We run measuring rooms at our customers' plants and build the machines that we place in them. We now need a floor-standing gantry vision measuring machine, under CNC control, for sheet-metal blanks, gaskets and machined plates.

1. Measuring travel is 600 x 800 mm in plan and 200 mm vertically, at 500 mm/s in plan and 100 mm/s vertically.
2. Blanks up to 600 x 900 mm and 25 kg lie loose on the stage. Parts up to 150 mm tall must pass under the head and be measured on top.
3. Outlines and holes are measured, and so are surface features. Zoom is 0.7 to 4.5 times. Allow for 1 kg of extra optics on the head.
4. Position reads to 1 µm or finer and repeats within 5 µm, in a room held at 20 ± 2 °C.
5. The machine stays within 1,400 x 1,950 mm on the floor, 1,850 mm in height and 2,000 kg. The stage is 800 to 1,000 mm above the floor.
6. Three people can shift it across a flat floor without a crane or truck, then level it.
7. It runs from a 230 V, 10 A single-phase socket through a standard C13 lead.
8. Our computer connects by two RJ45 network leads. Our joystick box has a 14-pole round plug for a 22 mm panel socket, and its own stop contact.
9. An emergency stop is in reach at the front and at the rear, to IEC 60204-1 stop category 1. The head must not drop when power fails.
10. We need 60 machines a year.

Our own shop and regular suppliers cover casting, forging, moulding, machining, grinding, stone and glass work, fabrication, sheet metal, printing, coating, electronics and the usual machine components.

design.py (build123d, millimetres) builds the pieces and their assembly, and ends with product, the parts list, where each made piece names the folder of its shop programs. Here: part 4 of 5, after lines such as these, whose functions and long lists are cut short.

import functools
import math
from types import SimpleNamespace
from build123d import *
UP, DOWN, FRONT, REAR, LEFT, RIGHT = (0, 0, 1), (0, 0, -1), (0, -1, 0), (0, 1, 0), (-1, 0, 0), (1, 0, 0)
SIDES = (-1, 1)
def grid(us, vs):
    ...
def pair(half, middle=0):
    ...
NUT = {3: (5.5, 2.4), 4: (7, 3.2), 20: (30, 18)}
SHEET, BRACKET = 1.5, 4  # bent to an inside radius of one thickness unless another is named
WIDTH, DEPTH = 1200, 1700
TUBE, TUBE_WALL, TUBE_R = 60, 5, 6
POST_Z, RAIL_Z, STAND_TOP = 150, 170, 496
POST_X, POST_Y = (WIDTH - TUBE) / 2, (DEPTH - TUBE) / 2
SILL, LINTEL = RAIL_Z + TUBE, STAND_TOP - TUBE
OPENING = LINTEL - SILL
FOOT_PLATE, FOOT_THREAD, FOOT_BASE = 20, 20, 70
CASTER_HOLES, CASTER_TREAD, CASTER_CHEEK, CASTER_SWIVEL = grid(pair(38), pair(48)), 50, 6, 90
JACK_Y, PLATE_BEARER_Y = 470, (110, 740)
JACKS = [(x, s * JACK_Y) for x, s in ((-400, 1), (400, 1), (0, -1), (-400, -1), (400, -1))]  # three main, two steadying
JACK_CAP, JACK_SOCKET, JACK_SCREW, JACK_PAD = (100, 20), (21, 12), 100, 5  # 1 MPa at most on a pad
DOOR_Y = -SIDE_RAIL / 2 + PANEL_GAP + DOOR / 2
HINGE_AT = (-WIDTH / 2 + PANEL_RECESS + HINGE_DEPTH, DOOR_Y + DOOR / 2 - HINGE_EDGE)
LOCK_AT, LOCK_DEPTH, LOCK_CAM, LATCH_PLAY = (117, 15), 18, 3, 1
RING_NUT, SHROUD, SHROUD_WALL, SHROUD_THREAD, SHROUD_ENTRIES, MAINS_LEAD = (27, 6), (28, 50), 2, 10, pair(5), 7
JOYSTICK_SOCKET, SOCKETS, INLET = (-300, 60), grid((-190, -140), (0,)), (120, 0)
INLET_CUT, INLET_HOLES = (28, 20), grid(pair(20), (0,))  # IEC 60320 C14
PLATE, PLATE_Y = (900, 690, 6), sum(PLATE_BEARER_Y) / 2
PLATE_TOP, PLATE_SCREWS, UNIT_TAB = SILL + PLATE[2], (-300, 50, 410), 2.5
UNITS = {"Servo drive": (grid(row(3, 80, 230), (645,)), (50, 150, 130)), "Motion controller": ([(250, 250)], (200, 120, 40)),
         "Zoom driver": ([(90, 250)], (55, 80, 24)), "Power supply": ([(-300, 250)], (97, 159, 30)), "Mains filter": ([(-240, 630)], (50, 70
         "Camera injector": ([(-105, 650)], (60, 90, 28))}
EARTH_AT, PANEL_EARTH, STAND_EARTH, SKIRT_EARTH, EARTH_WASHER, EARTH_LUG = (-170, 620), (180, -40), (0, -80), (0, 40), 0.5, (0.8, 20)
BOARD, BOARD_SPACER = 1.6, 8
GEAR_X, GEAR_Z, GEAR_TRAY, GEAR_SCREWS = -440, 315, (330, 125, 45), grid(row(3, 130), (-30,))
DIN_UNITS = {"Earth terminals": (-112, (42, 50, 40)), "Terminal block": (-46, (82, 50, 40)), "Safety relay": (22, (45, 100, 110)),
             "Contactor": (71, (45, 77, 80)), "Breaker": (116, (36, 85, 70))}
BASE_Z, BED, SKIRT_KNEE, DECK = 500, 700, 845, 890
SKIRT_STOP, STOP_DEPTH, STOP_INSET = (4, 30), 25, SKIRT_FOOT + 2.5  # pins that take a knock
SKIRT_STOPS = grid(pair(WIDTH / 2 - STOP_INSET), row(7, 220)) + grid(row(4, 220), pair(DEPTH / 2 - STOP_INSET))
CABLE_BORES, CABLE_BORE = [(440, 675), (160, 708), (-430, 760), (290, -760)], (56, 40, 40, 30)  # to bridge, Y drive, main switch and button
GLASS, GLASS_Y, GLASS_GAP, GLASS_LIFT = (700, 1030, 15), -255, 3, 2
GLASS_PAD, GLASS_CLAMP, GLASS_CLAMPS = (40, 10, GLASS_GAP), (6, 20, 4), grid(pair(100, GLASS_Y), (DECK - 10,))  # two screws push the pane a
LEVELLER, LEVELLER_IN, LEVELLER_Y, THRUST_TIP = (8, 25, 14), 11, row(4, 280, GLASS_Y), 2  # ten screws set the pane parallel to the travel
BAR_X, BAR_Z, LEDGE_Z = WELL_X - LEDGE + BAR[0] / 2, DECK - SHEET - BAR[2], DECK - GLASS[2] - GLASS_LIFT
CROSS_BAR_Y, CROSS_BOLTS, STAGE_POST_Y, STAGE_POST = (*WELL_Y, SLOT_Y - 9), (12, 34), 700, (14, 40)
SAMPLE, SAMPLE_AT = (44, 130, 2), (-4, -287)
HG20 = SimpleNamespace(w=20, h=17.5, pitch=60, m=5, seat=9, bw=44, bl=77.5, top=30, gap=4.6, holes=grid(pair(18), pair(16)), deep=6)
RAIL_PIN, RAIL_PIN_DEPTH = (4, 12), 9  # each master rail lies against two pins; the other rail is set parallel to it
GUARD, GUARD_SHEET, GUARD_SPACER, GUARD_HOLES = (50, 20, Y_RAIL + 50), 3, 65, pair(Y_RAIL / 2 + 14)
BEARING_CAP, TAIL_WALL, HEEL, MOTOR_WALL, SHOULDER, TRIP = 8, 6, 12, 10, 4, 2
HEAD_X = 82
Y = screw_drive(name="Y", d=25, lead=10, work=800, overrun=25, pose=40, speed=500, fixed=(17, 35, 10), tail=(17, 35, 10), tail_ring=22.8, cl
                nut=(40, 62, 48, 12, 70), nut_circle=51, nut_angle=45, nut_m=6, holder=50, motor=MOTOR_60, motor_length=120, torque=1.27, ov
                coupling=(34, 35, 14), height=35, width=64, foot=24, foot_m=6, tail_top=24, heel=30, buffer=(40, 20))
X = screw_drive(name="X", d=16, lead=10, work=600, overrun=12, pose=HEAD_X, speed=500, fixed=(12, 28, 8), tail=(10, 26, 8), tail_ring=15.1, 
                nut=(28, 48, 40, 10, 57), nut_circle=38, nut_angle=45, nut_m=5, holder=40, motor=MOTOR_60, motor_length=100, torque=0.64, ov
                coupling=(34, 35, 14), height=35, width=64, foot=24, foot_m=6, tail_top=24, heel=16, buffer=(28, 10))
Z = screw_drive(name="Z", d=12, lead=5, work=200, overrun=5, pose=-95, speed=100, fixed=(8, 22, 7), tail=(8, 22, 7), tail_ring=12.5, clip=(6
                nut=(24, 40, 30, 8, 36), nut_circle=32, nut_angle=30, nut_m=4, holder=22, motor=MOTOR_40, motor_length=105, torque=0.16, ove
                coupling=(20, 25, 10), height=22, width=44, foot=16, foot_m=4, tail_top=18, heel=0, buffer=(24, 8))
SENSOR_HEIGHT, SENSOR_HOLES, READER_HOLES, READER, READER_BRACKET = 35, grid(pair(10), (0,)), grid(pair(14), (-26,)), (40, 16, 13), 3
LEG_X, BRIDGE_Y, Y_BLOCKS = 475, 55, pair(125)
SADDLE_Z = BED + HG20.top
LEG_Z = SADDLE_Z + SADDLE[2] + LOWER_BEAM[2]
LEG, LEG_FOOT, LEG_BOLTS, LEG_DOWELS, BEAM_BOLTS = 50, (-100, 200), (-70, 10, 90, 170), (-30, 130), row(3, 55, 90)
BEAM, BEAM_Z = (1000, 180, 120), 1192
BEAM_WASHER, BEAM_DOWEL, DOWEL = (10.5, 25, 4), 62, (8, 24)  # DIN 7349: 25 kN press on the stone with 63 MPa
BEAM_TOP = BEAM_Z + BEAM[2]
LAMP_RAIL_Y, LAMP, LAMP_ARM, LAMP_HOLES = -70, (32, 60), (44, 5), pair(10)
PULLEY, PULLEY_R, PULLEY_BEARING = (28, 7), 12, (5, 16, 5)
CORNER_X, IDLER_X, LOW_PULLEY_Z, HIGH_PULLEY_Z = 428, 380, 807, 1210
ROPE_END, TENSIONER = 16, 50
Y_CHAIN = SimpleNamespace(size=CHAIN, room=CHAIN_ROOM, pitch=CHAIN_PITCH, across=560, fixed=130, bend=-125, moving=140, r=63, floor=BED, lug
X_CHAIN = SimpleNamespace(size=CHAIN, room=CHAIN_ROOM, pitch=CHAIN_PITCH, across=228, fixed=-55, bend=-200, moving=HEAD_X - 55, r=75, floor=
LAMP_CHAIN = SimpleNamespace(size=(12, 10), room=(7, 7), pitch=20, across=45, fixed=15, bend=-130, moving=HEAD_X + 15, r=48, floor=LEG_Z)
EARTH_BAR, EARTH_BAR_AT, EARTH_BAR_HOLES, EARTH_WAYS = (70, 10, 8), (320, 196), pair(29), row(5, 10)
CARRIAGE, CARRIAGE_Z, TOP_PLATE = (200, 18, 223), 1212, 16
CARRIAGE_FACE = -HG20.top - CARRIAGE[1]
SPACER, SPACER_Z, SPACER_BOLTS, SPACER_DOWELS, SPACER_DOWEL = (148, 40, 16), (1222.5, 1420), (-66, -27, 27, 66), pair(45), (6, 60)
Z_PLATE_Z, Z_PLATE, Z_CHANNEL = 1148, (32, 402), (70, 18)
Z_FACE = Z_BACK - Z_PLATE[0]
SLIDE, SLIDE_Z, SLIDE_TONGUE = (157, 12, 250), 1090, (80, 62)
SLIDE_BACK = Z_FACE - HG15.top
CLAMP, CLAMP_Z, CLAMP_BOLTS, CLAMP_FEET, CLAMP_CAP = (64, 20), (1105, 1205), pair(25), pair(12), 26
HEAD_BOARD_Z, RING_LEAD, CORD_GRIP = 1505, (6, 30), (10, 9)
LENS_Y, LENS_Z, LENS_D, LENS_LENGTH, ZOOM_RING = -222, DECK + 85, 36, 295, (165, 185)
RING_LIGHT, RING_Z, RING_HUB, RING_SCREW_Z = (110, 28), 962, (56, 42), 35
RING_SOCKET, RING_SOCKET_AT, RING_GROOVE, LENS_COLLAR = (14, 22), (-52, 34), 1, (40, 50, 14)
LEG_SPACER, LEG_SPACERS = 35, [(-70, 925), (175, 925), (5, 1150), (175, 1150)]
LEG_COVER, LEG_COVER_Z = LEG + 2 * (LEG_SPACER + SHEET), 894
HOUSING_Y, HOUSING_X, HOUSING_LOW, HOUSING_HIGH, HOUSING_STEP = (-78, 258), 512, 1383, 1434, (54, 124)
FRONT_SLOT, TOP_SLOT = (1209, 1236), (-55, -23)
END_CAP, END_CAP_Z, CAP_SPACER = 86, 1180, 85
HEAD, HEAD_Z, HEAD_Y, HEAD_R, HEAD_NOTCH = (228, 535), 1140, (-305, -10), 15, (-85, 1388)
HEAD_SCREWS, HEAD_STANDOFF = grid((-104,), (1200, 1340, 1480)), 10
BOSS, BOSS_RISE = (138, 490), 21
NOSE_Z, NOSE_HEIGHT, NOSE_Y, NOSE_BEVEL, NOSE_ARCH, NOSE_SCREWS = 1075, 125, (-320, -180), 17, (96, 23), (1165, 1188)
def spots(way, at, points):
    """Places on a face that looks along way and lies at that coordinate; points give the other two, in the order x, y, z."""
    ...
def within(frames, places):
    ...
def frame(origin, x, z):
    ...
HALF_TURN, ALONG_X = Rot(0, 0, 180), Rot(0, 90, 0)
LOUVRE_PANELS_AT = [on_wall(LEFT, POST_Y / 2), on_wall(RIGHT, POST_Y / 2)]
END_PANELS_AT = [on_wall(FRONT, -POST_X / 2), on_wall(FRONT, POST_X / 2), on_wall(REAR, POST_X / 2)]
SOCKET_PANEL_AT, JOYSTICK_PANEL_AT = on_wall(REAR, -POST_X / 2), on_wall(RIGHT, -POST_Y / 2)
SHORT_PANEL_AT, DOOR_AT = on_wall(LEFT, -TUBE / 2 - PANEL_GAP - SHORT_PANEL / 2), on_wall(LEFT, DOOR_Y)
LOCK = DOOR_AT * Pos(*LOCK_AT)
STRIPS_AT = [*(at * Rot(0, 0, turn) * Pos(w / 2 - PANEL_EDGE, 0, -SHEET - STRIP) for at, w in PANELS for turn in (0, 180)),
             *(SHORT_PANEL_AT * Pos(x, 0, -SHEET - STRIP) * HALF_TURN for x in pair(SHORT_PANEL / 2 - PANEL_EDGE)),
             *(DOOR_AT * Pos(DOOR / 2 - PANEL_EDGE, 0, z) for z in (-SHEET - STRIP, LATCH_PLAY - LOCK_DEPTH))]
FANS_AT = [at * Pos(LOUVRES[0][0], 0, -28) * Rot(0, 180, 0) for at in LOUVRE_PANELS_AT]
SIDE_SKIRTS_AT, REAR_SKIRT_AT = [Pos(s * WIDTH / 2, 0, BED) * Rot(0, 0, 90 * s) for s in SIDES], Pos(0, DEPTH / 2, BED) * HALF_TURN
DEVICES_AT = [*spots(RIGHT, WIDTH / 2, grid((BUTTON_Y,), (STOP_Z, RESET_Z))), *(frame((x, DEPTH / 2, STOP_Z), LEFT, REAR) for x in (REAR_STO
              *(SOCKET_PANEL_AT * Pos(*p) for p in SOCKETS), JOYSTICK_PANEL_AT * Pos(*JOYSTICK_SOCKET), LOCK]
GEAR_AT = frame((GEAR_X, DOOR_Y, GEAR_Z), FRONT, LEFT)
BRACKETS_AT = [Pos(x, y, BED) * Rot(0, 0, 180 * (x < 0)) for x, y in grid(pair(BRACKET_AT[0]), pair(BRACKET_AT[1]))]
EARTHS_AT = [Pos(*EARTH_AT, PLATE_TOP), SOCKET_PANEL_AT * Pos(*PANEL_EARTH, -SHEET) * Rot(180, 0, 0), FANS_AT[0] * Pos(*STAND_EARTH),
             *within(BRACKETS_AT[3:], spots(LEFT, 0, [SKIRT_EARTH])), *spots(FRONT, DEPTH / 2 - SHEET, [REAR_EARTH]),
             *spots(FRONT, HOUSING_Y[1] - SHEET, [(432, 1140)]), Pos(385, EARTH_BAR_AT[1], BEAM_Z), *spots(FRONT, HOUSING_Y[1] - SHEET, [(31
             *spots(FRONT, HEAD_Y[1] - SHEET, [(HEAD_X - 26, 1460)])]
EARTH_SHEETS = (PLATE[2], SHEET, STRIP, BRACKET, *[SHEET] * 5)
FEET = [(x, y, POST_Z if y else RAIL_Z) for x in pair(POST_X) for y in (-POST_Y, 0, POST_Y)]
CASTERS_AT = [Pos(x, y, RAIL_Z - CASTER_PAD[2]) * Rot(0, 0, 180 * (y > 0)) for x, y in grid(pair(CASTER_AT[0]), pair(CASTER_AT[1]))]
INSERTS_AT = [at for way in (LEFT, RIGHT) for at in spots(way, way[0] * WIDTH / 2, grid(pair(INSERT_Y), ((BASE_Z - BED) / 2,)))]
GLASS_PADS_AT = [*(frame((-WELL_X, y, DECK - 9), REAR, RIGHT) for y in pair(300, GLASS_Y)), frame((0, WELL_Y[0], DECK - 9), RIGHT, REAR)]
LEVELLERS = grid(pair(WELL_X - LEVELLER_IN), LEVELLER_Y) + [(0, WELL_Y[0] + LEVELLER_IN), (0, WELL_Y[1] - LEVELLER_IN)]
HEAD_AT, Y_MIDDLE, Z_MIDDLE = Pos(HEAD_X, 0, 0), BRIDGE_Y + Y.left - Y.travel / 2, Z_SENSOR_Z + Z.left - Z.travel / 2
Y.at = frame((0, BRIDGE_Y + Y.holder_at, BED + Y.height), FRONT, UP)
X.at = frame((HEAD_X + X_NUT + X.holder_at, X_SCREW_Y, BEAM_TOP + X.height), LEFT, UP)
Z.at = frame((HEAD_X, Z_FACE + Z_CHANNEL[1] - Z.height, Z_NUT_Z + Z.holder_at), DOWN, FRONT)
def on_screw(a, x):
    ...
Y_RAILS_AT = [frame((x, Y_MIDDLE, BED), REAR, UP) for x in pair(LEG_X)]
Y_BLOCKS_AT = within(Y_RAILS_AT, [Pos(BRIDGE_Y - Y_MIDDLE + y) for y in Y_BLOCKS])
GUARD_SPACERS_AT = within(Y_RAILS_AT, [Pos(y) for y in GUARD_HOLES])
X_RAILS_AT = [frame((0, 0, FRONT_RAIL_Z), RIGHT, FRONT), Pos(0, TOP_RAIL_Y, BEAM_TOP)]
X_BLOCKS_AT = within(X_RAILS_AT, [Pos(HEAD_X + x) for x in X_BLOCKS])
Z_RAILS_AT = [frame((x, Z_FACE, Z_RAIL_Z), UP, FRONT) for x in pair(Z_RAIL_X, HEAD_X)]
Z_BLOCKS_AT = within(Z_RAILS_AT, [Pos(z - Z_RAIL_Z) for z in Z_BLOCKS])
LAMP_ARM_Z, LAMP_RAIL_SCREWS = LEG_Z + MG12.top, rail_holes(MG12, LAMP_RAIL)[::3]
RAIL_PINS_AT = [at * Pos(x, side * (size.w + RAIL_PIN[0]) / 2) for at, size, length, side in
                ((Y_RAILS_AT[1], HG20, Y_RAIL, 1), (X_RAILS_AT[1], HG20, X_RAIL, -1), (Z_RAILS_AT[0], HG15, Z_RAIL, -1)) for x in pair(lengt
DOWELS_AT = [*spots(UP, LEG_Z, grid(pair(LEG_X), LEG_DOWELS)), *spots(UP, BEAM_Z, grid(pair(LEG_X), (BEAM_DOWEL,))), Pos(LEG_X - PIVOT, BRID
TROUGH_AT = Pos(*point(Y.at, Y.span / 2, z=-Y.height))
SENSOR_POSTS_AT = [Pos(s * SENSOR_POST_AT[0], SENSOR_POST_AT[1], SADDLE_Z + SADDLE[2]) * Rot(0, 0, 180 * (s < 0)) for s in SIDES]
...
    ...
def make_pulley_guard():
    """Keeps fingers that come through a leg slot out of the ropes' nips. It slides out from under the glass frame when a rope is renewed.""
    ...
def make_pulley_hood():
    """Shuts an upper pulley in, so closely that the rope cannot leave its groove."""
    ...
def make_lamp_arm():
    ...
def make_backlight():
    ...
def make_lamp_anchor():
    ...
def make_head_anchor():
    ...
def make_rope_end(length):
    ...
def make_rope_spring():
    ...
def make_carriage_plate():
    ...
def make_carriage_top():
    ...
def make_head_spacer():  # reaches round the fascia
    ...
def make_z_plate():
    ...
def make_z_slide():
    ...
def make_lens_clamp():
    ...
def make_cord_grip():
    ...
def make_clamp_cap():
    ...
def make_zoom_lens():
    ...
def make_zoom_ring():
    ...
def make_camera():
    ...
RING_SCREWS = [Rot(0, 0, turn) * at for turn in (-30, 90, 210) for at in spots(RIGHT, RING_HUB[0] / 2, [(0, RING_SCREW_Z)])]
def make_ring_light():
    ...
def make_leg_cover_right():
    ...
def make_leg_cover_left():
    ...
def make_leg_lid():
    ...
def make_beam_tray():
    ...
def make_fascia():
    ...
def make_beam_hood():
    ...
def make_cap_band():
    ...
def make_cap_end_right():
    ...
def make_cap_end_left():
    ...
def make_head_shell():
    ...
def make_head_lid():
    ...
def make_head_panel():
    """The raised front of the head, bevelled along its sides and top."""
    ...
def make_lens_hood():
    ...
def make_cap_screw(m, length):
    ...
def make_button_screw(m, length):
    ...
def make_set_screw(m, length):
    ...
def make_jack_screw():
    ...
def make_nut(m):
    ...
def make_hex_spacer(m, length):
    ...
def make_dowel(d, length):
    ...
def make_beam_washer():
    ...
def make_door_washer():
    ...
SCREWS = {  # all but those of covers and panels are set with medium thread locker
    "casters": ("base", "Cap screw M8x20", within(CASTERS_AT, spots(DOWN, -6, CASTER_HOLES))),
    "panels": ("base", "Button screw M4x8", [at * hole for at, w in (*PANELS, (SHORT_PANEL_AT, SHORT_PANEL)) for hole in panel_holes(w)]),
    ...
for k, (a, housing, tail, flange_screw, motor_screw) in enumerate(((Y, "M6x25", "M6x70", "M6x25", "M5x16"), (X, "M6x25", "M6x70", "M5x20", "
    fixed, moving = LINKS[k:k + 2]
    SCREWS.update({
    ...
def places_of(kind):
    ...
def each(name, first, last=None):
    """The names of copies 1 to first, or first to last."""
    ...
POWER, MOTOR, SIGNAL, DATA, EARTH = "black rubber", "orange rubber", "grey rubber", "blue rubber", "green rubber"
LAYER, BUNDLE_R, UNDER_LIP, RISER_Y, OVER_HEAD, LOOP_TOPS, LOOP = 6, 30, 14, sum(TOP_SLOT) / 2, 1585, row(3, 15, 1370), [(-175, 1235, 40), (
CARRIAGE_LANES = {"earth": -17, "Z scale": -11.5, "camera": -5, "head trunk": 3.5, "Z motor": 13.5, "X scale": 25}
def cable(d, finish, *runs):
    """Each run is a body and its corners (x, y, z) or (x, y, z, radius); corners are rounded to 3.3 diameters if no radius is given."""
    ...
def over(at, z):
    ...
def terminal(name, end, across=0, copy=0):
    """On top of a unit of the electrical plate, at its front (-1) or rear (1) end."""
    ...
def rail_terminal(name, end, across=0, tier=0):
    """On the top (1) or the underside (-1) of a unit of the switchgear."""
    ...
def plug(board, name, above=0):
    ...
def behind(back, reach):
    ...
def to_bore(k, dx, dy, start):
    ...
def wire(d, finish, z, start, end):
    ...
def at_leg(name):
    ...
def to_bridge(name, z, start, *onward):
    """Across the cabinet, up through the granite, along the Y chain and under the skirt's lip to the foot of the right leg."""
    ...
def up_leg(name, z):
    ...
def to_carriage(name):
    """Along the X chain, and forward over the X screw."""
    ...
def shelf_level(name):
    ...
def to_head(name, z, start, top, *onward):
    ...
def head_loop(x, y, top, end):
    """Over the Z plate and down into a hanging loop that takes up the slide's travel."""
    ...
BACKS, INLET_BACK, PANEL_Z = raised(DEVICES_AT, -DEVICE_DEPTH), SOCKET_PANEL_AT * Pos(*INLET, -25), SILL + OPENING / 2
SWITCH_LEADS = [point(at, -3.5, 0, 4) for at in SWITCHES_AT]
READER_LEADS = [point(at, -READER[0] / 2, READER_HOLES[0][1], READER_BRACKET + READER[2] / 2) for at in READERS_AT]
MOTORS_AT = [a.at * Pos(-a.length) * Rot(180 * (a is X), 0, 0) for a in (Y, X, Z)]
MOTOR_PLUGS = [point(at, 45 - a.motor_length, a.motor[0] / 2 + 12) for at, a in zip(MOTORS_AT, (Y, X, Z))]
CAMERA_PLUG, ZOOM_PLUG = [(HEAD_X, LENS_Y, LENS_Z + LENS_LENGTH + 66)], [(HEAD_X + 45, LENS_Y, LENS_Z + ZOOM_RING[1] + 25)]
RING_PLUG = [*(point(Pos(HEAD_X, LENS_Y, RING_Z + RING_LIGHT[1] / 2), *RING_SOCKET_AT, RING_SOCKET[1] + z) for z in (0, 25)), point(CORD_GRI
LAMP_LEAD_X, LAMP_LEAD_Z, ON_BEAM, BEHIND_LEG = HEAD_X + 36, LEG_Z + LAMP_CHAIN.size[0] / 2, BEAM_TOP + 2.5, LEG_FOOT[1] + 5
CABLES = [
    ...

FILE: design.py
    # stop circuit: front stop, reset, rear stop and joystick; then controller, zoom driver, torque-off inputs, brake and contactor
    *(wire(4, SIGNAL, z, rail_terminal("Safety relay", 1, x, tier), end) for x, tier, z, end in (
        (20, 2, 400, to_bore(3, -5, 0, behind(BACKS[0], 200))), (15, 2, 415, to_bore(3, 5, 0, behind(BACKS[1], 200))),
        (-20, 0, 395, to_bore(2, -13, -5, behind(BACKS[2], 18))), (10, 2, 420, behind(BACKS[6] * Pos(-5), 70)),
        (0, 1, 395, terminal("Motion controller", -1, -25)), (-15, 0, 400, terminal("Zoom driver", -1)),
        (-5, 1, 395, terminal("Servo drive", -1, -16)), (5, 1, 395, terminal("Servo drive", -1, 6, 2)))),
    *(wire(4, SIGNAL, z, terminal("Servo drive", -1, 16, k), terminal("Servo drive", -1, -16, k + 1)) for k, z in enumerate((410, 395))),
    wire(4, SIGNAL, SILL + 15, rail_terminal("Safety relay", -1, 10, 2), rail_terminal("Contactor", -1, 0, 1)),
    # control
    *(wire(6, SIGNAL, z, terminal("Motion controller", 1, 72 * k - 88), terminal("Servo drive", -1, -4, k)) for k, z in enumerate((395, 395, 400))),
    wire(4, SIGNAL, 385, terminal("Motion controller", 1, -70), terminal("Zoom driver", 1, 12)),
    wire(6, SIGNAL, 310, terminal("Motion controller", -1, -80), plug(0, "controller")),
    wire(4, SIGNAL, 295, terminal("Zoom driver", 1, -12), plug(0, "zoom")),
    wire(6, SIGNAL, 305, behind(BACKS[6] * Pos(5), 40), terminal("Motion controller", -1, 80)),
    wire(6, DATA, 410, terminal("Motion controller", 1, 20), behind(BACKS[5], 60)),
    wire(6, DATA, PANEL_Z, terminal("Camera injector", 1, 10), behind(BACKS[4], 60)),
    # Y motor and limit switches
    cable(9, MOTOR, ("base", *to_bore(1, 0, 0, [MOTOR_PLUGS[0], (80, *MOTOR_PLUGS[0][1:])]), *terminal("Servo drive", 1, 10))),
    *(wire(3, SIGNAL, level, to_bore(1, 14 * s, -8, [(x, y, z), (x, y + 25 * s, z), (CABLE_BORES[1][0] + 14 * s, y + 25 * s, z)]), terminal("Motion controller", 1, 4 * s - 54))
      for s, level, (x, y, z) in zip(SIDES, (395, 400), SWITCH_LEADS)),
    # read heads
    to_bridge("Y scale", 400, terminal("Motion controller", 1, 91),
              ("bridge", (190, *at_leg("Y scale")[1:]), *((x, at_leg("Y scale")[1], LEG_Z + 3) for x in (120, READER_LEADS[0][0])),
               *((READER_LEADS[0][0], 262, z) for z in (LEG_Z + 3, READER_LEADS[0][2])), READER_LEADS[0])),
    to_bridge("X scale", 425, terminal("Motion controller", 1, 77), up_leg("X scale", shelf_level("X scale")), *to_carriage("X scale"),
              ("carriage", (HEAD_X + CARRIAGE_LANES["X scale"], *READER_LEADS[1][1:]), READER_LEADS[1])),
    to_head("Z scale", 395, terminal("Motion controller", 1, 84), OVER_HEAD - 15,
            ("carriage", *((READER_LEADS[2][0], *c) for c in ((RISER_Y, OVER_HEAD - 15), (LOOP[1][0], OVER_HEAD - 15), *LOOP[::-1]))),
            ("slide", (READER_LEADS[2][0], LOOP[0][0], LOOP_TOPS[0]), over(READER_LEADS[2], LOOP_TOPS[0]), READER_LEADS[2])),
    # X motor and the bridge's junction board
    to_bridge("X motor", 415, terminal("Servo drive", 1, 10, 1), up_leg("X motor", MOTOR_PLUGS[1][2]),
              ("bridge", (MOTOR_PLUGS[1][0], at_leg("X motor")[1], MOTOR_PLUGS[1][2]), MOTOR_PLUGS[1])),
    to_bridge("bridge trunk", 380, plug(0, "bridge"), ("bridge", at_leg("bridge trunk"), *plug(1, "trunk", 22)[::-1])),
    *(cable(3, SIGNAL, ("bridge", start, (turn, *start[1:]), (360, y, ON_BEAM), (x, y, ON_BEAM), (x, BEHIND_LEG, ON_BEAM), (x, BEHIND_LEG, end[-1][2]), *end[::-1]))
      for start, turn, x, y, end in ((SWITCH_LEADS[2], 325, 452, 94, plug(1, "limit 1", 16)), (SWITCH_LEADS[3], 360, 457, 88, plug(1, "limit 2", 12)))),
    cable(4, POWER, ("lamp", *((HEAD_X, y, LAMP_ARM_Z + 11) for y in (LENS_Y + LAMP[0] / 2, -170)), (LAMP_LEAD_X, -125, LAMP_ARM_Z + 11),
                     *((LAMP_LEAD_X, y, LOW_PULLEY_Z) for y in (-60, 10)), (LAMP_LEAD_X, LAMP_CHAIN.across, LAMP_LEAD_Z)),
          ("bridge", *((LAMP_CHAIN.bend - LAMP_CHAIN.r, LAMP_CHAIN.across + y, LAMP_LEAD_Z, LAMP_CHAIN.r) for y in (0, 2 * LAMP_CHAIN.r)),
           (140, LAMP_CHAIN.across + 2 * LAMP_CHAIN.r, LAMP_LEAD_Z), *plug(1, "lamp", 18)[::-1])),
    # Z motor, camera and the head's junction board
    to_head("Z motor", 405, terminal("Servo drive", 1, 10, 2), MOTOR_PLUGS[2][2],
            ("carriage", *((HEAD_X + 85, y, MOTOR_PLUGS[2][2]) for y in (RISER_Y, MOTOR_PLUGS[2][1])), MOTOR_PLUGS[2])),
    to_head("head trunk", 385, plug(0, "head"), HEAD_BOARD_Z, ("carriage", *plug(2, "trunk"))),
    to_head("camera", 445, terminal("Camera injector", 1, -10), OVER_HEAD, *head_loop(HEAD_X - 66, RISER_Y, LOOP_TOPS[2], CAMERA_PLUG)),
    *(cable(5, POWER, ("carriage", *start, over(start[-1], OVER_HEAD)), *head_loop(HEAD_X + x, start[-1][1], top, end))
      for x, top, start, end in ((-58, LOOP_TOPS[1], plug(2, "lamp", 26), RING_PLUG), (-51, LOOP_TOPS[0], plug(2, "zoom", 19), ZOOM_PLUG))),
    *(cable(3, SIGNAL, ("carriage", (x, y, z), (x, y, z + 22 * s), *((x + 24 + 2 * s, *c) for c in ((y, z + 22 * s), (y, top), (end[-1][1], top))), over(end[-1], top), *end[::-1]))
      for s, top, (x, y, z), end in zip(SIDES, (1558, 1564), SWITCH_LEADS[4:], (plug(2, "limit 1", 12), plug(2, "limit 2", 12)))),
]


if __name__ == "__main__":
    assembly = Compound(children=[
        *[Pos(x, y, (POST_Z + STAND_TOP) / 2) * make_post() for x, y in grid(pair(POST_X), pair(POST_Y))],  # Post
        Pos(-POST_X, 0, SILL - TUBE / 2) * make_lower_rail_left(),  # Lower rail left-1
        Pos(POST_X, 0, SILL - TUBE / 2) * make_lower_rail_right(),  # Lower rail right-1
        Pos(-POST_X, 0, LINTEL + TUBE / 2) * make_upper_rail_left(),  # Upper rail left-1
        Pos(POST_X, 0, LINTEL + TUBE / 2) * make_upper_rail_right(),  # Upper rail right-1
        *[Pos(0, y, SILL - TUBE / 2) * make_cross_rail() for y in pair(POST_Y)],  # Cross rail
        *[Pos(0, y, LINTEL + TUBE / 2) * make_cross_rail() for y in pair(POST_Y) + pair(TUBE, -JACK_Y) + pair(TUBE, JACK_Y)],  # Cross rail
        *[Pos(0, y, SILL - TUBE / 2) * make_plate_bearer() for y in PLATE_BEARER_Y],  # Plate bearer
        *[Pos(x, y, SILL + OPENING / 2) * Rot(0, 0, turn) * make_mullion() for x, y, turn in ((-POST_X, 0, -90), (POST_X, 0, 90), (0, -POST_Y, 0), (0, POST_Y, 180))],  # Mullion
        *[Pos(*at) * make_foot_plate() for at in FEET + [(x, y, LINTEL + TUBE_R + FOOT_PLATE) for x, y in JACKS]],  # Foot plate
        *[at * make_caster_pad() for at in CASTERS_AT],  # Caster pad
        *[at * make_panel_strip() for at in STRIPS_AT],  # Panel strip
        *[at * make_fan_plate() for at in FANS_AT],  # Fan plate
        *[Pos(x, y, 0) * make_levelling_foot() for x, y, _ in FEET],  # Levelling foot
        *[Pos(x, y, z - FOOT_PLATE - NUT[20][1]) * make_nut(20) for x, y, z in FEET],  # Nut M20
        *[Pos(x, y, LINTEL + TUBE_R - NUT[20][1]) * make_nut(20) for x, y in JACKS],  # Nut M20
        *[at * make_caster_fork() for at in CASTERS_AT],  # Caster fork
        *[at * Rot(0, 0, CASTER_SWIVEL) * Pos(0, *CASTER_AXLE) * ALONG_X * make_caster_wheel() for at in CASTERS_AT],  # Caster wheel
        *[at * make_jack_screw() for at in spots(DOWN, BASE_Z + JACK_SOCKET[1] - JACK_SCREW, JACKS)],  # Jack screw
        *[Pos(x, y, BASE_Z) * make_jack_cap() for x, y in JACKS],  # Jack cap
        *[Pos(x, y, BASE_Z + JACK_CAP[1]) * make_jack_pad() for x, y in JACKS],  # Jack pad
        Pos(0, 0, RAIL_Z) * make_cabinet_floor(),  # Cabinet floor-1
        *[at * make_louvre_panel() for at in LOUVRE_PANELS_AT],  # Louvre panel
        *[at * make_end_panel() for at in END_PANELS_AT],  # End panel
        SHORT_PANEL_AT * make_short_panel(),  # Short panel-1
        JOYSTICK_PANEL_AT * make_joystick_panel(),  # Joystick panel-1
        SOCKET_PANEL_AT * make_socket_panel(),  # Socket panel-1
        DOOR_AT * make_door(),  # Door-1
        *[at * make_hinge_pin() for at in spots(UP, SILL, [HINGE_AT]) + spots(DOWN, LINTEL, [HINGE_AT])],  # Hinge pin
        Pos(*HINGE_AT, SILL) * make_door_washer(),  # Door washer-1
        LOCK * make_lock_case(),  # Lock case-1
        LOCK * make_lock_barrel(),  # Lock barrel-1
        LOCK * Pos(0, 0, -LOCK_DEPTH) * make_lock_cam(),  # Lock cam-1
        *[DEVICES_AT[k] * make_stop_button() for k in (0, 2)],  # Stop button
        DEVICES_AT[1] * make_reset_button(),  # Reset button-1
        DEVICES_AT[3] * make_main_switch(),  # Main switch-1
        *[at * make_data_socket() for at in DEVICES_AT[4:6]],  # Data socket
        DEVICES_AT[6] * make_joystick_socket(),  # Joystick socket-1
        *[at * make_ring_nut() for at in raised(DEVICES_AT, -SHEET)],  # Ring nut
        DEVICES_AT[3] * Pos(0, 0, -SHEET - RING_NUT[1]) * make_switch_shroud(),  # Switch shroud-1
        SOCKET_PANEL_AT * Pos(*INLET) * make_mains_inlet(),  # Mains inlet-1
        *[at * make_nut(3) for at in within([SOCKET_PANEL_AT * Pos(*INLET)], spots(DOWN, -SHEET, INLET_HOLES))],  # Nut M3
        *[at * make_fan() for at in FANS_AT],  # Fan
        Pos(0, PLATE_Y, SILL) * make_electrical_plate(),  # Electrical plate-1
        *[Pos(*at, PLATE_TOP) * make_unit("Servo drive") for at in UNITS["Servo drive"][0]],  # Servo drive
        Pos(*UNITS["Motion controller"][0][0], PLATE_TOP) * make_unit("Motion controller"),  # Motion controller-1
        Pos(*UNITS["Zoom driver"][0][0], PLATE_TOP) * make_unit("Zoom driver"),  # Zoom driver-1
        Pos(*UNITS["Power supply"][0][0], PLATE_TOP) * make_unit("Power supply"),  # Power supply-1
        Pos(*UNITS["Mains filter"][0][0], PLATE_TOP) * make_unit("Mains filter"),  # Mains filter-1
        Pos(*UNITS["Camera injector"][0][0], PLATE_TOP) * make_unit("Camera injector"),  # Camera injector-1
        Pos(GEAR_X, DOOR_Y, SILL) * make_switchgear_tray(),  # Switchgear tray-1
        GEAR_AT * make_din_rail(),  # DIN rail-1
        GEAR_AT * Pos(DIN_UNITS["Breaker"][0]) * make_din_unit("Breaker"),  # Breaker-1
        GEAR_AT * Pos(DIN_UNITS["Terminal block"][0]) * make_din_unit("Terminal block"),  # Terminal block-1
        GEAR_AT * Pos(DIN_UNITS["Contactor"][0]) * make_din_unit("Contactor"),  # Contactor-1
        GEAR_AT * Pos(DIN_UNITS["Safety relay"][0]) * make_din_unit("Safety relay"),  # Safety relay-1
        GEAR_AT * Pos(DIN_UNITS["Earth terminals"][0]) * make_din_unit("Earth terminals"),  # Earth terminals-1
        *[at * Pos(0, 0, -t) * make_earth_stud() for at, t in zip(EARTHS_AT, EARTH_SHEETS)],  # Earth stud
        *[at * make_lock_washer() for at in EARTHS_AT],  # Lock washer
        *[at * make_earth_lug() for at in raised(EARTHS_AT, EARTH_WASHER)],  # Earth lug
        Pos(*EARTH_BAR_AT, X_CHAIN.floor) * make_earth_bar(),  # Earth bar-1
        BOARDS_AT[0] * Pos(0, 0, BOARD_SPACER) * make_light_board(),  # Light board-1
        *[at * make_junction_board() for at in raised(BOARDS_AT[1:], BOARD_SPACER)],  # Junction board
        *[at * make_hex_spacer(3, BOARD_SPACER) for at in BOARD_SPACERS_AT],  # Board spacer
        Pos(0, 0, BED) * make_granite_base(),  # Granite base-1
        *[Pos(0, 0, BED) * at * make_lifting_insert() for at in INSERTS_AT],  # Lifting insert
        frame((0, -DEPTH / 2, (BASE_Z + BED) / 2), RIGHT, FRONT) * make_badge(),  # Badge-1
        SIDE_SKIRTS_AT[0] * make_side_skirt(),  # Side skirt-1
        SIDE_SKIRTS_AT[1] * make_button_skirt(),  # Button skirt-1
        Pos(0, -DEPTH / 2, BED) * make_front_skirt(),  # Front skirt-1
        REAR_SKIRT_AT * make_rear_skirt(),  # Rear skirt-1
        *[at * make_skirt_bracket() for at in BRACKETS_AT],  # Skirt bracket
        *[Pos(x, y, BED - STOP_DEPTH) * make_dowel(*SKIRT_STOP) for x, y in SKIRT_STOPS],  # Skirt stop
        Pos(0, 0, DECK) * make_deck_plate(),  # Deck plate-1
        *[Pos(x, y, BED) * make_stage_post() for x, y in grid(pair(BAR_X), pair(STAGE_POST_Y))],  # Stage post
        Pos(-BAR_X, 0, BAR_Z) * make_frame_bar_left(),  # Frame bar left-1
        Pos(BAR_X, 0, BAR_Z) * make_frame_bar_right(),  # Frame bar right-1
        *[Pos(0, y, BAR_Z) * Rot(0, 0, 180 * (y < 0)) * make_cross_bar() for y in CROSS_BAR_Y],  # Cross bar
        *[at * make_glass_pad() for at in GLASS_PADS_AT],  # Glass pad
        *[at * make_thrust_screw(*LEVELLER) for at in spots(DOWN, DECK - GLASS[2], LEVELLERS)],  # Levelling screw
        *[at * make_thrust_screw(*GLASS_CLAMP) for at in spots(RIGHT, GLASS[0] / 2, GLASS_CLAMPS)],  # Glass clamp screw
        Pos(0, GLASS_Y, DECK) * make_stage_glass(),  # Stage glass-1
        Pos(*SAMPLE_AT, DECK) * Rot(0, 0, 15) * make_sample(),  # Sample-1
        *[at * make_rail("Y") for at in Y_RAILS_AT],  # Y rail
        *[at * make_block(20) for at in Y_BLOCKS_AT],  # Y block
        *[at * make_hex_spacer(4, GUARD_SPACER) for at in GUARD_SPACERS_AT],  # Guard spacer
        *[Pos(x, Y_MIDDLE, BED + GUARD_SPACER) * make_rail_guard() for x in pair(LEG_X)],  # Rail guard
        *[at * make_dowel(*RAIL_PIN) for at in raised(RAIL_PINS_AT, -RAIL_PIN_DEPTH)],  # Rail pin
        TROUGH_AT * make_screw_trough(),  # Screw trough-1
        *[at * make_rail("X") for at in X_RAILS_AT],  # X rail
        *[at * make_block(20) for at in X_BLOCKS_AT],  # X block
        *[at * make_rail("Z") for at in Z_RAILS_AT],  # Z rail
        *[at * make_block(15) for at in Z_BLOCKS_AT],  # Z block
        Pos(0, LAMP_RAIL_Y, LEG_Z) * make_rail("lamp"),  # Lamp rail-1
        Pos(HEAD_X, LAMP_RAIL_Y, LEG_Z) * make_block(12),  # Lamp block-1
        Y.at * make_y_drive_housing(),  # Y drive housing-1
        on_screw(Y, 0) * make_y_bearing_cap(),  # Y bearing cap-1
        Y.at * Pos(Y.span) * make_y_tail_block(),  # Y tail block-1
        Y.at * Pos(Y.holder_at) * make_y_nut_housing(),  # Y nut housing-1
        *[on_screw(Y, x) * make_y_buffer() for x in (BEARING_CAP, Y.span - TAIL_WALL - Y.buffer[1])],  # Y buffer
        on_screw(Y, 0) * make_ball_screw("Y"),  # Y ball screw-1

        Y.at * Pos(Y.nut_at) * make_ball_nut("Y"),  # Y ball nut-1
        *[on_screw(Y, x) * make_inner_ring(Y.fixed, Y.d + 1.5) for x in (-Y.seat / 2, -Y.seat)],  # Y bearing inner
        *[on_screw(Y, x) * make_outer_ring(Y.fixed, Y.d + 1.5) for x in (-Y.seat / 2, -Y.seat)],  # Y bearing outer
        on_screw(Y, Y.span) * make_inner_ring(Y.tail, Y.tail_ring),  # Y tail inner-1
        on_screw(Y, Y.span) * make_outer_ring(Y.tail, Y.tail_ring),  # Y tail outer-1
        on_screw(Y, Y.span + Y.tail[2]) * make_e_clip(*Y.clip),  # Y clip-1
        on_screw(Y, -Y.seat) * make_lock_nut("Y"),  # Y lock nut-1
        on_screw(Y, -Y.hub) * make_coupling("Y"),  # Y coupling-1
        MOTORS_AT[0] * make_motor("Y"),  # Y motor-1
        on_screw(Y, -Y.length) * make_motor_shaft("Y"),  # Y motor shaft-1
        SCALES_AT[0] * make_scale("Y"),  # Y scale-1
        X.at * make_x_drive_housing(),  # X drive housing-1
        on_screw(X, 0) * make_x_bearing_cap(),  # X bearing cap-1
        X.at * Pos(X.span) * make_x_tail_block(),  # X tail block-1
        X.at * Pos(X.holder_at) * make_x_nut_housing(),  # X nut housing-1
        *[on_screw(X, x) * make_x_buffer() for x in (BEARING_CAP, X.span - TAIL_WALL - X.buffer[1])],  # X buffer
        on_screw(X, 0) * make_ball_screw("X"),  # X ball screw-1
        X.at * Pos(X.nut_at) * make_ball_nut("X"),  # X ball nut-1
        *[on_screw(X, x) * make_inner_ring(X.fixed, X.d + 1.5) for x in (-X.seat / 2, -X.seat)],  # X bearing inner
        *[on_screw(X, x) * make_outer_ring(X.fixed, X.d + 1.5) for x in (-X.seat / 2, -X.seat)],  # X bearing outer
        on_screw(X, X.span) * make_inner_ring(X.tail, X.tail_ring),  # X tail inner-1
        on_screw(X, X.span) * make_outer_ring(X.tail, X.tail_ring),  # X tail outer-1
        on_screw(X, X.span + X.tail[2]) * make_e_clip(*X.clip),  # X clip-1
        on_screw(X, -X.seat) * make_lock_nut("X"),  # X lock nut-1
        on_screw(X, -X.hub) * make_coupling("X"),  # X coupling-1
        MOTORS_AT[1] * make_motor("X"),  # X motor-1
        on_screw(X, -X.length) * make_motor_shaft("X"),  # X motor shaft-1
        SCALES_AT[1] * make_scale("X"),  # X scale-1
        Z.at * make_z_drive_housing(),  # Z drive housing-1
        on_screw(Z, 0) * make_z_bearing_cap(),  # Z bearing cap-1
        Z.at * Pos(Z.span) * make_z_tail_block(),  # Z tail block-1
        Z.at * Pos(Z.holder_at) * make_z_nut_housing(),  # Z nut housing-1
        *[on_screw(Z, x) * make_z_buffer() for x in (BEARING_CAP, Z.span - TAIL_WALL - Z.buffer[1])],  # Z buffer
        on_screw(Z, 0) * make_ball_screw("Z"),  # Z ball screw-1
        Z.at * Pos(Z.nut_at) * make_ball_nut("Z"),  # Z ball nut-1
        *[on_screw(Z, x) * make_inner_ring(Z.fixed, Z.d + 1.5) for x in (-Z.seat / 2, -Z.seat)],  # Z bearing inner
        *[on_screw(Z, x) * make_outer_ring(Z.fixed, Z.d + 1.5) for x in (-Z.seat / 2, -Z.seat)],  # Z bearing outer
        on_screw(Z, Z.span) * make_inner_ring(Z.tail, Z.tail_ring),  # Z tail inner-1
        on_screw(Z, Z.span) * make_outer_ring(Z.tail, Z.tail_ring),  # Z tail outer-1
        on_screw(Z, Z.span + Z.tail[2]) * make_e_clip(*Z.clip),  # Z clip-1
        on_screw(Z, -Z.seat) * make_lock_nut("Z"),  # Z lock nut-1
        on_screw(Z, -Z.hub) * make_coupling("Z"),  # Z coupling-1
        MOTORS_AT[2] * make_motor("Z"),  # Z motor-1
        on_screw(Z, -Z.length) * make_motor_shaft("Z"),  # Z motor shaft-1
        SCALES_AT[2] * make_scale("Z"),  # Z scale-1
        *[at * make_reader_bracket() for at in READERS_AT],  # Reader bracket
        *[at * make_read_head() for at in raised(READERS_AT, READER_BRACKET)],  # Read head
        *[at * make_flag() for at in FLAGS_AT],  # Flag
        *[at * make_limit_switch() for at in SWITCHES_AT],  # Limit switch
        *[at * make_sensor_post() for at in SENSOR_POSTS_AT],  # Sensor post
        *[Pos(x, BRIDGE_Y, SADDLE_Z) * Rot(0, 0, 180 * (x > 0)) * make_saddle() for x in pair(LEG_X)],  # Saddle
        Pos(0, BRIDGE_Y, LEG_Z) * make_lower_beam(),  # Lower beam-1
        *[at * make_dowel(*DOWEL) for at in raised(DOWELS_AT, -DOWEL[1] / 2)],  # Dowel
        *[Pos(x, 0, LEG_Z) * make_leg() for x in pair(LEG_X)],  # Leg
        Pos(0, 0, BEAM_Z) * make_crossbeam(),  # Crossbeam-1
        *[at * make_beam_washer() for at in spots(UP, BEAM_TOP, grid(pair(LEG_X), BEAM_BOLTS))],  # Beam washer
        *[Pos(x, 0, BEAM_Z) * make_bulkhead() for x in BULKHEAD_X],  # Bulkhead
        Y_CHAIN.at * make_y_chain(),  # Y chain-1
        CHAIN_ENDS_AT[0] * make_chain_end(Y_CHAIN.drop),  # Y chain end-1
        X_CHAIN.at * make_x_chain(),  # X chain-1
        CHAIN_ENDS_AT[1] * make_chain_end(X_CHAIN.drop),  # X chain end-1
        LAMP_CHAIN.at * make_lamp_chain(),  # Lamp chain-1
        LAMP_END_AT * make_lamp_chain_end(),  # Lamp chain end-1
        SHELF_AT * make_chain_shelf(),  # Chain shelf-1
        TOW_ARM_AT * make_tow_arm(),  # Tow arm-1
        *[at * make_pulley_block() for at in PULLEY_BLOCKS_AT],  # Pulley block
        *[at * make_pulley_guard() for at in PULLEY_BLOCKS_AT],  # Pulley guard
        *[at * make_pulley_hood() for at in PULLEY_HOODS_AT],  # Pulley hood
        *[at * make_short_pulley_spacer() for at in AXLES_AT[:5]],  # Short pulley spacer
        AXLES_AT[5] * make_long_pulley_spacer(),  # Long pulley spacer-1
        *[at * make_inner_ring(PULLEY_BEARING, 8.5) for at in PULLEYS_AT],  # Pulley inner
        *[at * make_outer_ring(PULLEY_BEARING, 8.5) for at in PULLEYS_AT],  # Pulley outer
        *[at * make_pulley() for at in raised(PULLEYS_AT, PULLEY_BEARING[2] / 2)],  # Pulley
        Pos(HEAD_X, LAMP_RAIL_Y, LAMP_ARM_Z) * make_lamp_arm(),  # Lamp arm-1
        Pos(HEAD_X, LENS_Y, LAMP_ARM_Z + LAMP_ARM[1]) * make_backlight(),  # Backlight-1
        LAMP_ANCHOR_AT * make_lamp_anchor(),  # Lamp anchor-1
        HEAD_ANCHOR_AT * make_head_anchor(),  # Head anchor-1
        *[at * make_rope_end(ROPE_END) for at in ROPE_ENDS_AT[:2]],  # Rope end
        *[at * make_rope_end(TENSIONER) for at in ROPE_ENDS_AT[2:]],  # Rope tensioner
        *[at * make_rope_spring() for at in SPRING_SEATS_AT],  # Rope spring
        *[at * Rot(0, 0, 30) * make_nut(4) for at in ROPE_ENDS_AT[:2] + raised(SPRING_SEATS_AT, -NUT[4][1]) + raised(SPRING_SEATS_AT, -2 * NUT[4][1])],  # Nut M4
        *[at * Rot(0, 0, 30) * make_nut(4) for at in raised(EARTHS_AT, EARTH_WASHER + EARTH_LUG[0])],  # Nut M4
        Pos(HEAD_X, -HG20.top, CARRIAGE_Z) * make_carriage_plate(),  # Carriage plate-1
        Pos(HEAD_X, 0, BEAM_TOP + HG20.top) * make_carriage_top(),  # Carriage top-1
        *[Pos(HEAD_X, CARRIAGE_FACE, z) * make_head_spacer() for z in SPACER_Z],  # Head spacer
        *[HEAD_AT * at * make_dowel(*SPACER_DOWEL) for at in spots(REAR, CARRIAGE_FACE - (SPACER[1] + SPACER_DOWEL[1]) / 2, grid(SPACER_DOWELS, SPACER_Z))],  # Head dowel
        Pos(HEAD_X, Z_FACE, Z_PLATE_Z) * make_z_plate(),  # Z plate-1
        Pos(HEAD_X, SLIDE_BACK, SLIDE_Z) * make_z_slide(),  # Z slide-1
        *[Pos(HEAD_X, LENS_Y, z) * make_lens_clamp() for z in CLAMP_Z],  # Lens clamp
        *[Pos(HEAD_X, LENS_Y, z) * make_clamp_cap() for z in CLAMP_Z],  # Clamp cap
        *[at * make_cord_grip() for at in CORD_GRIPS_AT],  # Cord grip
        Pos(HEAD_X, LENS_Y, LENS_Z) * make_zoom_lens(),  # Zoom lens-1
        Pos(HEAD_X, LENS_Y, LENS_Z + sum(ZOOM_RING) / 2) * make_zoom_ring(),  # Zoom ring-1
        Pos(HEAD_X, LENS_Y, LENS_Z + LENS_LENGTH) * make_camera(),  # Camera-1
        Pos(HEAD_X, LENS_Y, RING_Z) * make_ring_light(),  # Ring light-1
        *[Pos(HEAD_X, LENS_Y, RING_Z) * at * make_set_screw(4, 10) for at in raised(RING_SCREWS, -RING_GROOVE)],  # Set screw
        *[at * make_hex_spacer(4, LEG_SPACER) for at in LEG_SPACERS_AT],  # Leg spacer
        Pos(-LEG_X - LEG_COVER / 2, 0, LEG_COVER_Z) * make_leg_cover_left(),  # Leg cover left-1
        Pos(LEG_X + LEG_COVER / 2, 0, LEG_COVER_Z) * make_leg_cover_right(),  # Leg cover right-1
        *[Pos(x, 0, LEG_COVER_Z) * make_leg_lid() for x in pair(LEG_X - (LEG_COVER - SHEET) / 2)],  # Leg lid
        Pos(0, 0, BEAM_Z) * make_beam_tray(),  # Beam tray-1
        Pos(0, 0, FRONT_SLOT[1]) * make_fascia(),  # Fascia-1
        Pos(0, 0, BEAM_Z - SHEET) * make_beam_hood(),  # Beam hood-1
        *[at * make_hex_spacer(4, CAP_SPACER) for at in CAP_SPACERS_AT],  # Cap spacer
        *[Pos(x, 0, END_CAP_Z) * make_cap_band() for x in pair(HOUSING_X + CAP_SPACER + SHEET - END_CAP / 2)],  # Cap band
        Pos(-HOUSING_X - CAP_SPACER - SHEET, 0, END_CAP_Z) * make_cap_end_left(),  # Cap end left-1
        Pos(HOUSING_X + CAP_SPACER + SHEET, 0, END_CAP_Z) * make_cap_end_right(),  # Cap end right-1
        *[at * make_hex_spacer(4, HEAD_STANDOFF) for at in HEAD_STANDOFFS_AT],  # Head standoff
        Pos(HEAD_X, 0, HEAD_Z) * make_head_shell(),  # Head shell-1
        Pos(HEAD_X, 0, HEAD_Z + HEAD[1]) * make_head_lid(),  # Head lid-1
        Pos(HEAD_X, HEAD_Y[0] - BOSS_RISE, HEAD_Z) * make_head_panel(),  # Head panel-1
        Pos(HEAD_X, 0, NOSE_Z) * make_lens_hood(),  # Lens hood-1
        *[at * make_button_screw(4, 8) for at in places_of("Button screw M4x8")],  # Button screw M4x8
        *[at * make_button_screw(4, 40) for at in places_of("Button screw M4x40")],  # Button screw M4x40
        *[at * make_cap_screw(3, 6) for at in places_of("Cap screw M3x6")],  # Cap screw M3x6
        *[at * make_cap_screw(3, 8) for at in places_of("Cap screw M3x8")],  # Cap screw M3x8
        *[at * make_cap_screw(3, 10) for at in places_of("Cap screw M3x10")],  # Cap screw M3x10
        *[at * make_cap_screw(3, 16) for at in places_of("Cap screw M3x16")],  # Cap screw M3x16
        *[at * make_cap_screw(4, 10) for at in places_of("Cap screw M4x10")],  # Cap screw M4x10
        *[at * make_cap_screw(4, 12) for at in places_of("Cap screw M4x12")],  # Cap screw M4x12
        *[at * make_cap_screw(4, 16) for at in places_of("Cap screw M4x16")],  # Cap screw M4x16
        *[at * make_cap_screw(4, 20) for at in places_of("Cap screw M4x20")],  # Cap screw M4x20
        *[at * make_cap_screw(4, 30) for at in places_of("Cap screw M4x30")],  # Cap screw M4x30
        *[at * make_cap_screw(4, 50) for at in places_of("Cap screw M4x50")],  # Cap screw M4x50
        *[at * make_cap_screw(5, 12) for at in places_of("Cap screw M5x12")],  # Cap screw M5x12
        *[at * make_cap_screw(5, 16) for at in places_of("Cap screw M5x16")],  # Cap screw M5x16
        *[at * make_cap_screw(5, 20) for at in places_of("Cap screw M5x20")],  # Cap screw M5x20
        *[at * make_cap_screw(5, 25) for at in places_of("Cap screw M5x25")],  # Cap screw M5x25
        *[at * make_cap_screw(5, 35) for at in places_of("Cap screw M5x35")],  # Cap screw M5x35
        *[at * make_cap_screw(6, 16) for at in places_of("Cap screw M6x16")],  # Cap screw M6x16
        *[at * make_cap_screw(6, 20) for at in places_of("Cap screw M6x20")],  # Cap screw M6x20
        *[at * make_cap_screw(6, 25) for at in places_of("Cap screw M6x25")],  # Cap screw M6x25
        *[at * make_cap_screw(6, 60) for at in places_of("Cap screw M6x60")],  # Cap screw M6x60
        *[at * make_cap_screw(6, 70) for at in places_of("Cap screw M6x70")],  # Cap screw M6x70
        *[at * make_cap_screw(8, 20) for at in places_of("Cap screw M8x20")],  # Cap screw M8x20
        *[at * make_cap_screw(8, 25) for at in places_of("Cap screw M8x25")],  # Cap screw M8x25
        *[at * make_cap_screw(10, 30) for at in places_of("Cap screw M10x30")],  # Cap screw M10x30
        *[at * make_cap_screw(10, 150) for at in places_of("Cap screw M10x150")],  # Cap screw M10x150
        *[at * make_cap_screw(10, 160) for at in places_of("Cap screw M10x160")],  # Cap screw M10x160
    ])

    def made(material, finish, *names):
        return {name: {"folder": name.lower().replace(" ", "_"), "material": material, "finish": finish} for name in names}

    def bought(name, finish, grams, part=None, material=None):
        return {"bought": name, "finish": finish, "grams": grams, **({"threads": part.threads} if part else {}), **({"material": material} if material else {})}

    WHITE, BLACK, GRANITE = "#f1f2f6 paint", "black anodised", "#151517 plastic"
    pieces = {
        **made("mild steel S235", WHITE, "Post", "Lower rail left", "Lower rail right", "Upper rail left", "Upper rail right", "Cross rail", "Plate bearer", "Mullion",
               "Foot plate", "Caster pad", "Panel strip", "Fan plate"),
        **made("steel DC01", WHITE, "Louvre panel", "End panel", "Short panel", "Joystick panel", "Socket panel", "Door", "Side skirt", "Button skirt", "Front skirt", "Rear skirt",
               "Deck plate", "Leg cover left", "Leg cover right", "Leg lid", "Beam tray", "Fascia", "Beam hood", "Cap band", "Cap end left", "Cap end right",
               "Head shell", "Head lid", "Head panel", "Lens hood"),
        **made("steel DC01", "zinc steel", "Lock cam", "Reader bracket", "Flag"),
        **made("mild steel S235", "zinc steel", "Skirt bracket", "Chain shelf", "Tow arm", "Switchgear tray"),
        **made("steel DC01", "black paint", "Pulley guard", "Screw trough"),
        **made("PA12", "black plastic", "Pulley hood"),
        **made("ABS", "black plastic", "Glass pad"),
        **made("spring steel", "steel", "Rope spring"),
        **made("galvanised steel DX51D", "zinc steel", "Cabinet floor"),
        **made("aluminium 6061-T6", "aluminium", "Electrical plate"),
        **made("steel DC01", "#6f7486 paint", "Rail guard"),
        **made("steel C45", "zinc steel", "Jack cap"),
        **made("stainless steel 304", "stainless steel", "Lifting insert", "Badge", "Short pulley spacer", "Long pulley spacer"),
        **made("rubber NBR", "black rubber", "Jack pad", "Y buffer", "X buffer", "Z buffer"),
        **made("aluminium 6061-T6", BLACK, "Stage post", "Frame bar left", "Frame bar right", "Cross bar", "Saddle", "Lower beam", "Leg", "Lamp arm", "Head spacer", "Lens clamp", "Clamp cap",
               "Bulkhead", "Pulley block", "Pulley", "Sensor post", "Lamp anchor", "Head anchor", "Carriage plate"),
        **made("aluminium 6061-T6", "anodised aluminium", "Carriage top", "Z plate", "Z slide",
               *(f"{n} {kind}" for n in DRIVES for kind in ("drive housing", "bearing cap", "tail block", "nut housing"))),
        **made("FR4", "green plastic", "Light board", "Junction board"),
        **{kind: {"bought": kind.replace("Cap screw", "ISO4762").replace("Button screw", "ISO7380"), "finish": "stainless steel" if "Button" in kind else "blackened steel"} for _, kind, _ in SCREWS.values()},
        **{f"Nut M{m}": {"bought": f"ISO4032 M{m}"} for m in NUT},
        "Set screw": {"bought": "ISO4026 M4x10"}, "Dowel": {"bought": "ISO2338 8x24"}, "Door washer": {"bought": "NYLON M6"},
        "Jack screw": {"bought": "ISO4017 M20x100"}, "Skirt stop": {"bought": "ISO2338 4x30"}, "Rail pin": {"bought": "ISO2338 4x12"}, "Head dowel": {"bought": "ISO2338 6x60"},
        "Beam washer": bought("heavy washer DIN 7349 10.5", "zinc steel", 13, material="steel"),
        "Levelling screw": bought("thrust screw M8 x 25 with 14 mm brass pad and locking patch", "blackened steel", 11, make_thrust_screw(*LEVELLER), "steel"),
        "Glass clamp screw": bought("thrust screw M6 x 20 with flat acetal pad and locking patch", "blackened steel", 3.5, make_thrust_screw(*GLASS_CLAMP), "steel"),
        "Head standoff": bought("hexagon spacer M4 x 10, male-female", "zinc steel", 3.4, make_hex_spacer(4, HEAD_STANDOFF), "steel"),
        "Pulley inner": {"bought": "BEARING 625"}, "Pulley outer": {"bought": "BEARING 625"},
        "Board spacer": bought("hexagon spacer M3 x 8, male-female", "brass", 1.6, make_hex_spacer(3, BOARD_SPACER), "brass C360"),
        "Leg spacer": bought("hexagon spacer M4 x 35, male-female", "zinc steel", 12, make_hex_spacer(4, LEG_SPACER), "steel"),
        "Guard spacer": bought("hexagon spacer M4 x 65, male-female", "zinc steel", 22, make_hex_spacer(4, GUARD_SPACER), "steel"),
        "Cap spacer": bought("hexagon spacer M4 x 85, male-female", "zinc steel", 28, make_hex_spacer(4, CAP_SPACER), "steel"),
        # A stone works makes both granites to drawing; their finish is bare black stone
        "Granite base": bought("lapped granite surface plate 1200 x 1700 x 200, grade 00, with threaded inserts", GRANITE, 1240000, make_granite_base(), "granite"),
        "Crossbeam": bought("lapped granite beam 1000 x 180 x 120, grade 00, with threaded inserts", GRANITE, 65500, make_crossbeam(), "granite"),
        "Sample": {**bought("sheet-metal part to be measured", "stainless steel", 62, material="stainless steel 304"), "prop": True},
        "Stage glass": bought("toughened float glass 700 x 1030 x 15, edges ground", "clear", 27000, material="glass"),  # set in and lifted with suction cups
        "Levelling foot": bought("levelling foot M20 x 150, 70 mm base, 15 kN", "zinc steel", 950, make_levelling_foot(), "steel"),
        "Caster fork": bought("heavy-duty swivel castor 100 x 50, cast polyamide on iron, 900 kg", "#4f7fbf paint", 2400, material="steel"),
        "Caster wheel": bought("heavy-duty swivel castor 100 x 50, cast polyamide on iron, 900 kg", "#8e2320 plastic", 1200),
        "Hinge pin": bought("shoulder screw 6 x 5, M5", "stainless steel", 4.5, make_hinge_pin(), "stainless steel 303"),
        "Lock case": bought("quarter-turn cam lock M22 with flush pull", "black plastic", 60, make_lock_case(), "zinc"),
        "Lock barrel": bought("quarter-turn cam lock M22 with flush pull", "chrome", 25, make_lock_barrel(), "zinc"),
        "Ring nut": bought("ring nut M22 x 1.5", "zinc steel", 12, make_ring_nut(), "steel"),
        "Stop button": bought("emergency stop button 22 mm, latching, 2 NC contacts, 24 V 3 A", "red plastic", 60, make_stop_button()),
        "Reset button": bought("push button switch 22 mm, 1 NO contact, 24 V 3 A", "blue plastic", 35, make_reset_button()),
        "Main switch": bought("rotary main switch 22 mm, 2 poles, 230 V 16 A", "black plastic", 80, make_main_switch()),
        "Switch shroud": bought("insulating rear shroud, IP40, flame class V-0, with swivel collar M22 x 1.5 and two cord grips for 7 mm", "black plastic", 12, make_switch_shroud(), "PA6"),
        "Data socket": bought("RJ45 panel coupler socket 22 mm", "black plastic", 20, make_data_socket()),
        "Joystick socket": bought("round panel socket 22 mm, 14 poles, keyed", "black plastic", 30, make_joystick_socket()),
        "Mains inlet": bought("IEC 60320 C14 mains inlet 230 V 10 A", "black plastic", 15),
        "Earth stud": bought("earth stud M4 x 12, hexagon head", "zinc steel", 2, make_earth_stud(), "steel"),
        "Lock washer": bought("serrated lock washer DIN 6798 A 4.3", "zinc steel", 0.1, material="spring steel"),
        "Earth lug": bought("crimp ring lug M4, angled, 1.5 to 4 mm2", "tin", 2, material="copper"),
        "Earth bar": bought("earth terminal bar, 5 ways, 4 mm2", "brass", 42, material="brass C360"),
        "Cord grip": bought("cord grip clamp for 5 mm cable", "black plastic", 1.5, material="PA6"),
        "Fan": bought("fan 120 x 25, 24 V 3 W", "black plastic", 160),
        "Servo drive": bought("AC servo drive 230 V 400 W, 2.8 A rated, 8.4 A peak, with safe torque off, dynamic brake, current limit and built-in braking resistor of 100 ohm", "dark grey plastic", 1000),
        "Motion controller": bought("four-axis motion controller with scale inputs, 24 V 10 W", "#3a5a8c paint", 800),
        "Zoom driver": bought("stepper driver 24 V 1 A", "black plastic", 100),
        "Power supply": bought("enclosed power supply 230 V to 24 V 6.5 A, 150 W", "aluminium", 480),
        "Mains filter": bought("mains filter 230 V 10 A", "zinc steel", 200),
        "Camera injector": bought("gigabit injector for power over Ethernet, IEEE 802.3af, 24 V supply, 15 W", "black plastic", 150),
        "DIN rail": bought("top-hat rail EN 60715 35 x 7.5, 320 long", "zinc steel", 110, material="steel"),
        "Breaker": bought("circuit breaker C10, 2 poles, 230 V, with rail clip", "light grey plastic", 220),
        "Terminal block": bought("terminal block, 16 ways, with rail clip", "grey plastic", 145),
        "Earth terminals": bought("earth terminal block, 8 ways, whose rail clip makes contact", "green plastic", 90),
        "Contactor": bought("contactor 230 V 12 A, coil 24 V, with mirror contact and rail clip", "dark grey plastic", 400),
        "Safety relay": bought("two-channel safety relay 24 V 3 W, with instant and delayed contacts and rail clip", "yellow plastic", 340),
        "Y rail": bought("linear guide HGH20CA, class P, preload ZA, rail 1240 with two blocks", "steel", 2740, material="bearing steel 100Cr6"),
        "Y block": bought("linear guide HGH20CA, class P, preload ZA, rail 1240 with two blocks", "#2f9468 paint", 300, make_block(20), "bearing steel 100Cr6"),
        "X rail": bought("linear guide HGH20CA, class P, preload ZA, rail 880 with two blocks", "steel", 1940, material="bearing steel 100Cr6"),
        "X block": bought("linear guide HGH20CA, class P, preload ZA, rail 880 with two blocks", "#2f9468 paint", 300, make_block(20), "bearing steel 100Cr6"),
        "Z rail": bought("linear guide HGH15CA, class P, preload ZA, rail 400 with two blocks", "steel", 580, material="bearing steel 100Cr6"),
        "Z block": bought("linear guide HGH15CA, class P, preload ZA, rail 400 with two blocks", "#2f9468 paint", 180, make_block(15), "bearing steel 100Cr6"),
        "Lamp rail": bought("linear guide MGN12H, rail 695 with one block", "steel", 450, material="stainless steel 420"),
        "Lamp block": bought("linear guide MGN12H, rail 695 with one block", "steel", 54, make_block(12), "stainless steel 420"),
        "Read head": bought("optical linear encoder read head, 0.5 um, with reference pulse, 5 V", "dark grey paint", 20),
        "Limit switch": bought("slotted photoelectric sensor, 5 mm gap, 24 V", "black plastic", 4),
        "Y chain": bought("energy chain 25 x 40, R63, 720 long, with shelves, separators and end brackets", "black plastic", 430),
        "Y chain end": bought("energy chain 25 x 40, R63, 720 long, with shelves, separators and end brackets", "black plastic", 25),
        "X chain": bought("energy chain 25 x 40, R75, 600 long, with shelves, separators and end brackets", "black plastic", 360),
        "X chain end": bought("energy chain 25 x 40, R75, 600 long, with shelves, separators and end brackets", "black plastic", 18),
        "Lamp chain": bought("energy chain 7 x 7, R48, 520 long, with end brackets", "black plastic", 35),
        "Lamp chain end": bought("energy chain 7 x 7, R48, 520 long, with end brackets", "black plastic", 7),
        "Rope end": bought("swaged threaded terminal M4 x 16 for 1 mm wire rope", "stainless steel", 3, make_rope_end(ROPE_END), "stainless steel 316"),
        "Rope tensioner": bought("swaged threaded terminal M4 x 50 for 1 mm wire rope", "stainless steel", 6, make_rope_end(TENSIONER), "stainless steel 316"),
        "Backlight": bought("collimated LED backlight 24 V 3 W", "aluminium", 140, make_backlight()),
        "Ring light": bought("LED ring light, 8 sectors, 24 V 12 W", BLACK, 320, make_ring_light()),
        "Zoom lens": bought("motorised zoom lens 0.7-4.5x with geared stepper motor 24 V and home sensor", BLACK, 720, make_zoom_lens()),
        "Zoom ring": bought("motorised zoom lens 0.7-4.5x with geared stepper motor 24 V and home sensor", "aluminium", 40),
        "Camera": bought("gigabit colour camera, 2 megapixels, C-mount, power over Ethernet 3 W", "#3a5a8c paint", 90, make_camera()),
    }
    for a, thrust, tail, motor, grams in ((Y, 7003, 6003, "400 W", (3750, 480, 32, 75, 1350)), (X, 7001, 6000, "200 W", (1160, 220, 21, 75, 950)),
                                          (Z, 708, 608, "50 W, 24 V brake", (260, 120, 12, 20, 550))):
        n, ball_screw = a.name, f"ground ball screw {a.d} x {a.lead}, C3, with flanged nut and machined ends"
        servo, bearing = f"AC servo motor 230 V {motor}, {a.torque} N m, 3000 rpm, with encoder", f"angular contact ball bearing {thrust}, sealed"
        pieces.update({
            f"{n} ball screw": bought(ball_screw, "steel", grams[0], make_ball_screw(n), "bearing steel 100Cr6"),
            f"{n} ball nut": bought(ball_screw, "steel", grams[1], material="bearing steel 100Cr6"),
            f"{n} bearing inner": bought(bearing, "steel", 0.4 * grams[2], material="bearing steel 100Cr6"),
            f"{n} bearing outer": bought(bearing, "steel", 0.6 * grams[2], material="bearing steel 100Cr6"),
            f"{n} tail inner": {"bought": f"BEARING {tail}"}, f"{n} tail outer": {"bought": f"BEARING {tail}"}, f"{n} clip": {"bought": f"DIN6799 {a.clip[0]}"},
            f"{n} lock nut": bought(f"precision lock nut M{a.fixed[0]} x 1", "blackened steel", grams[2], make_lock_nut(n), "steel"),
            f"{n} coupling": bought(f"disc coupling {a.stub} to {a.motor[3]} with clamp hubs", "aluminium", grams[3]),
            f"{n} motor": bought(servo, "black paint", 0.95 * grams[4]), f"{n} motor shaft": bought(servo, "steel", round(make_motor_shaft(n).volume * 0.00785), material="steel"),
            f"{n} scale": bought(f"self-adhesive steel tape scale with reference mark, 20 um pitch, {a.travel + 60} long", "gold", round(a.travel / 70), material="steel"),
        })

    SILLS, LINTELS = ["Lower rail left-1", "Lower rail right-1", *each("Cross rail", 2)], ["Upper rail left-1", "Upper rail right-1", *each("Cross rail", 3, 4)]
    WALLS = [LEFT, RIGHT, FRONT, REAR]
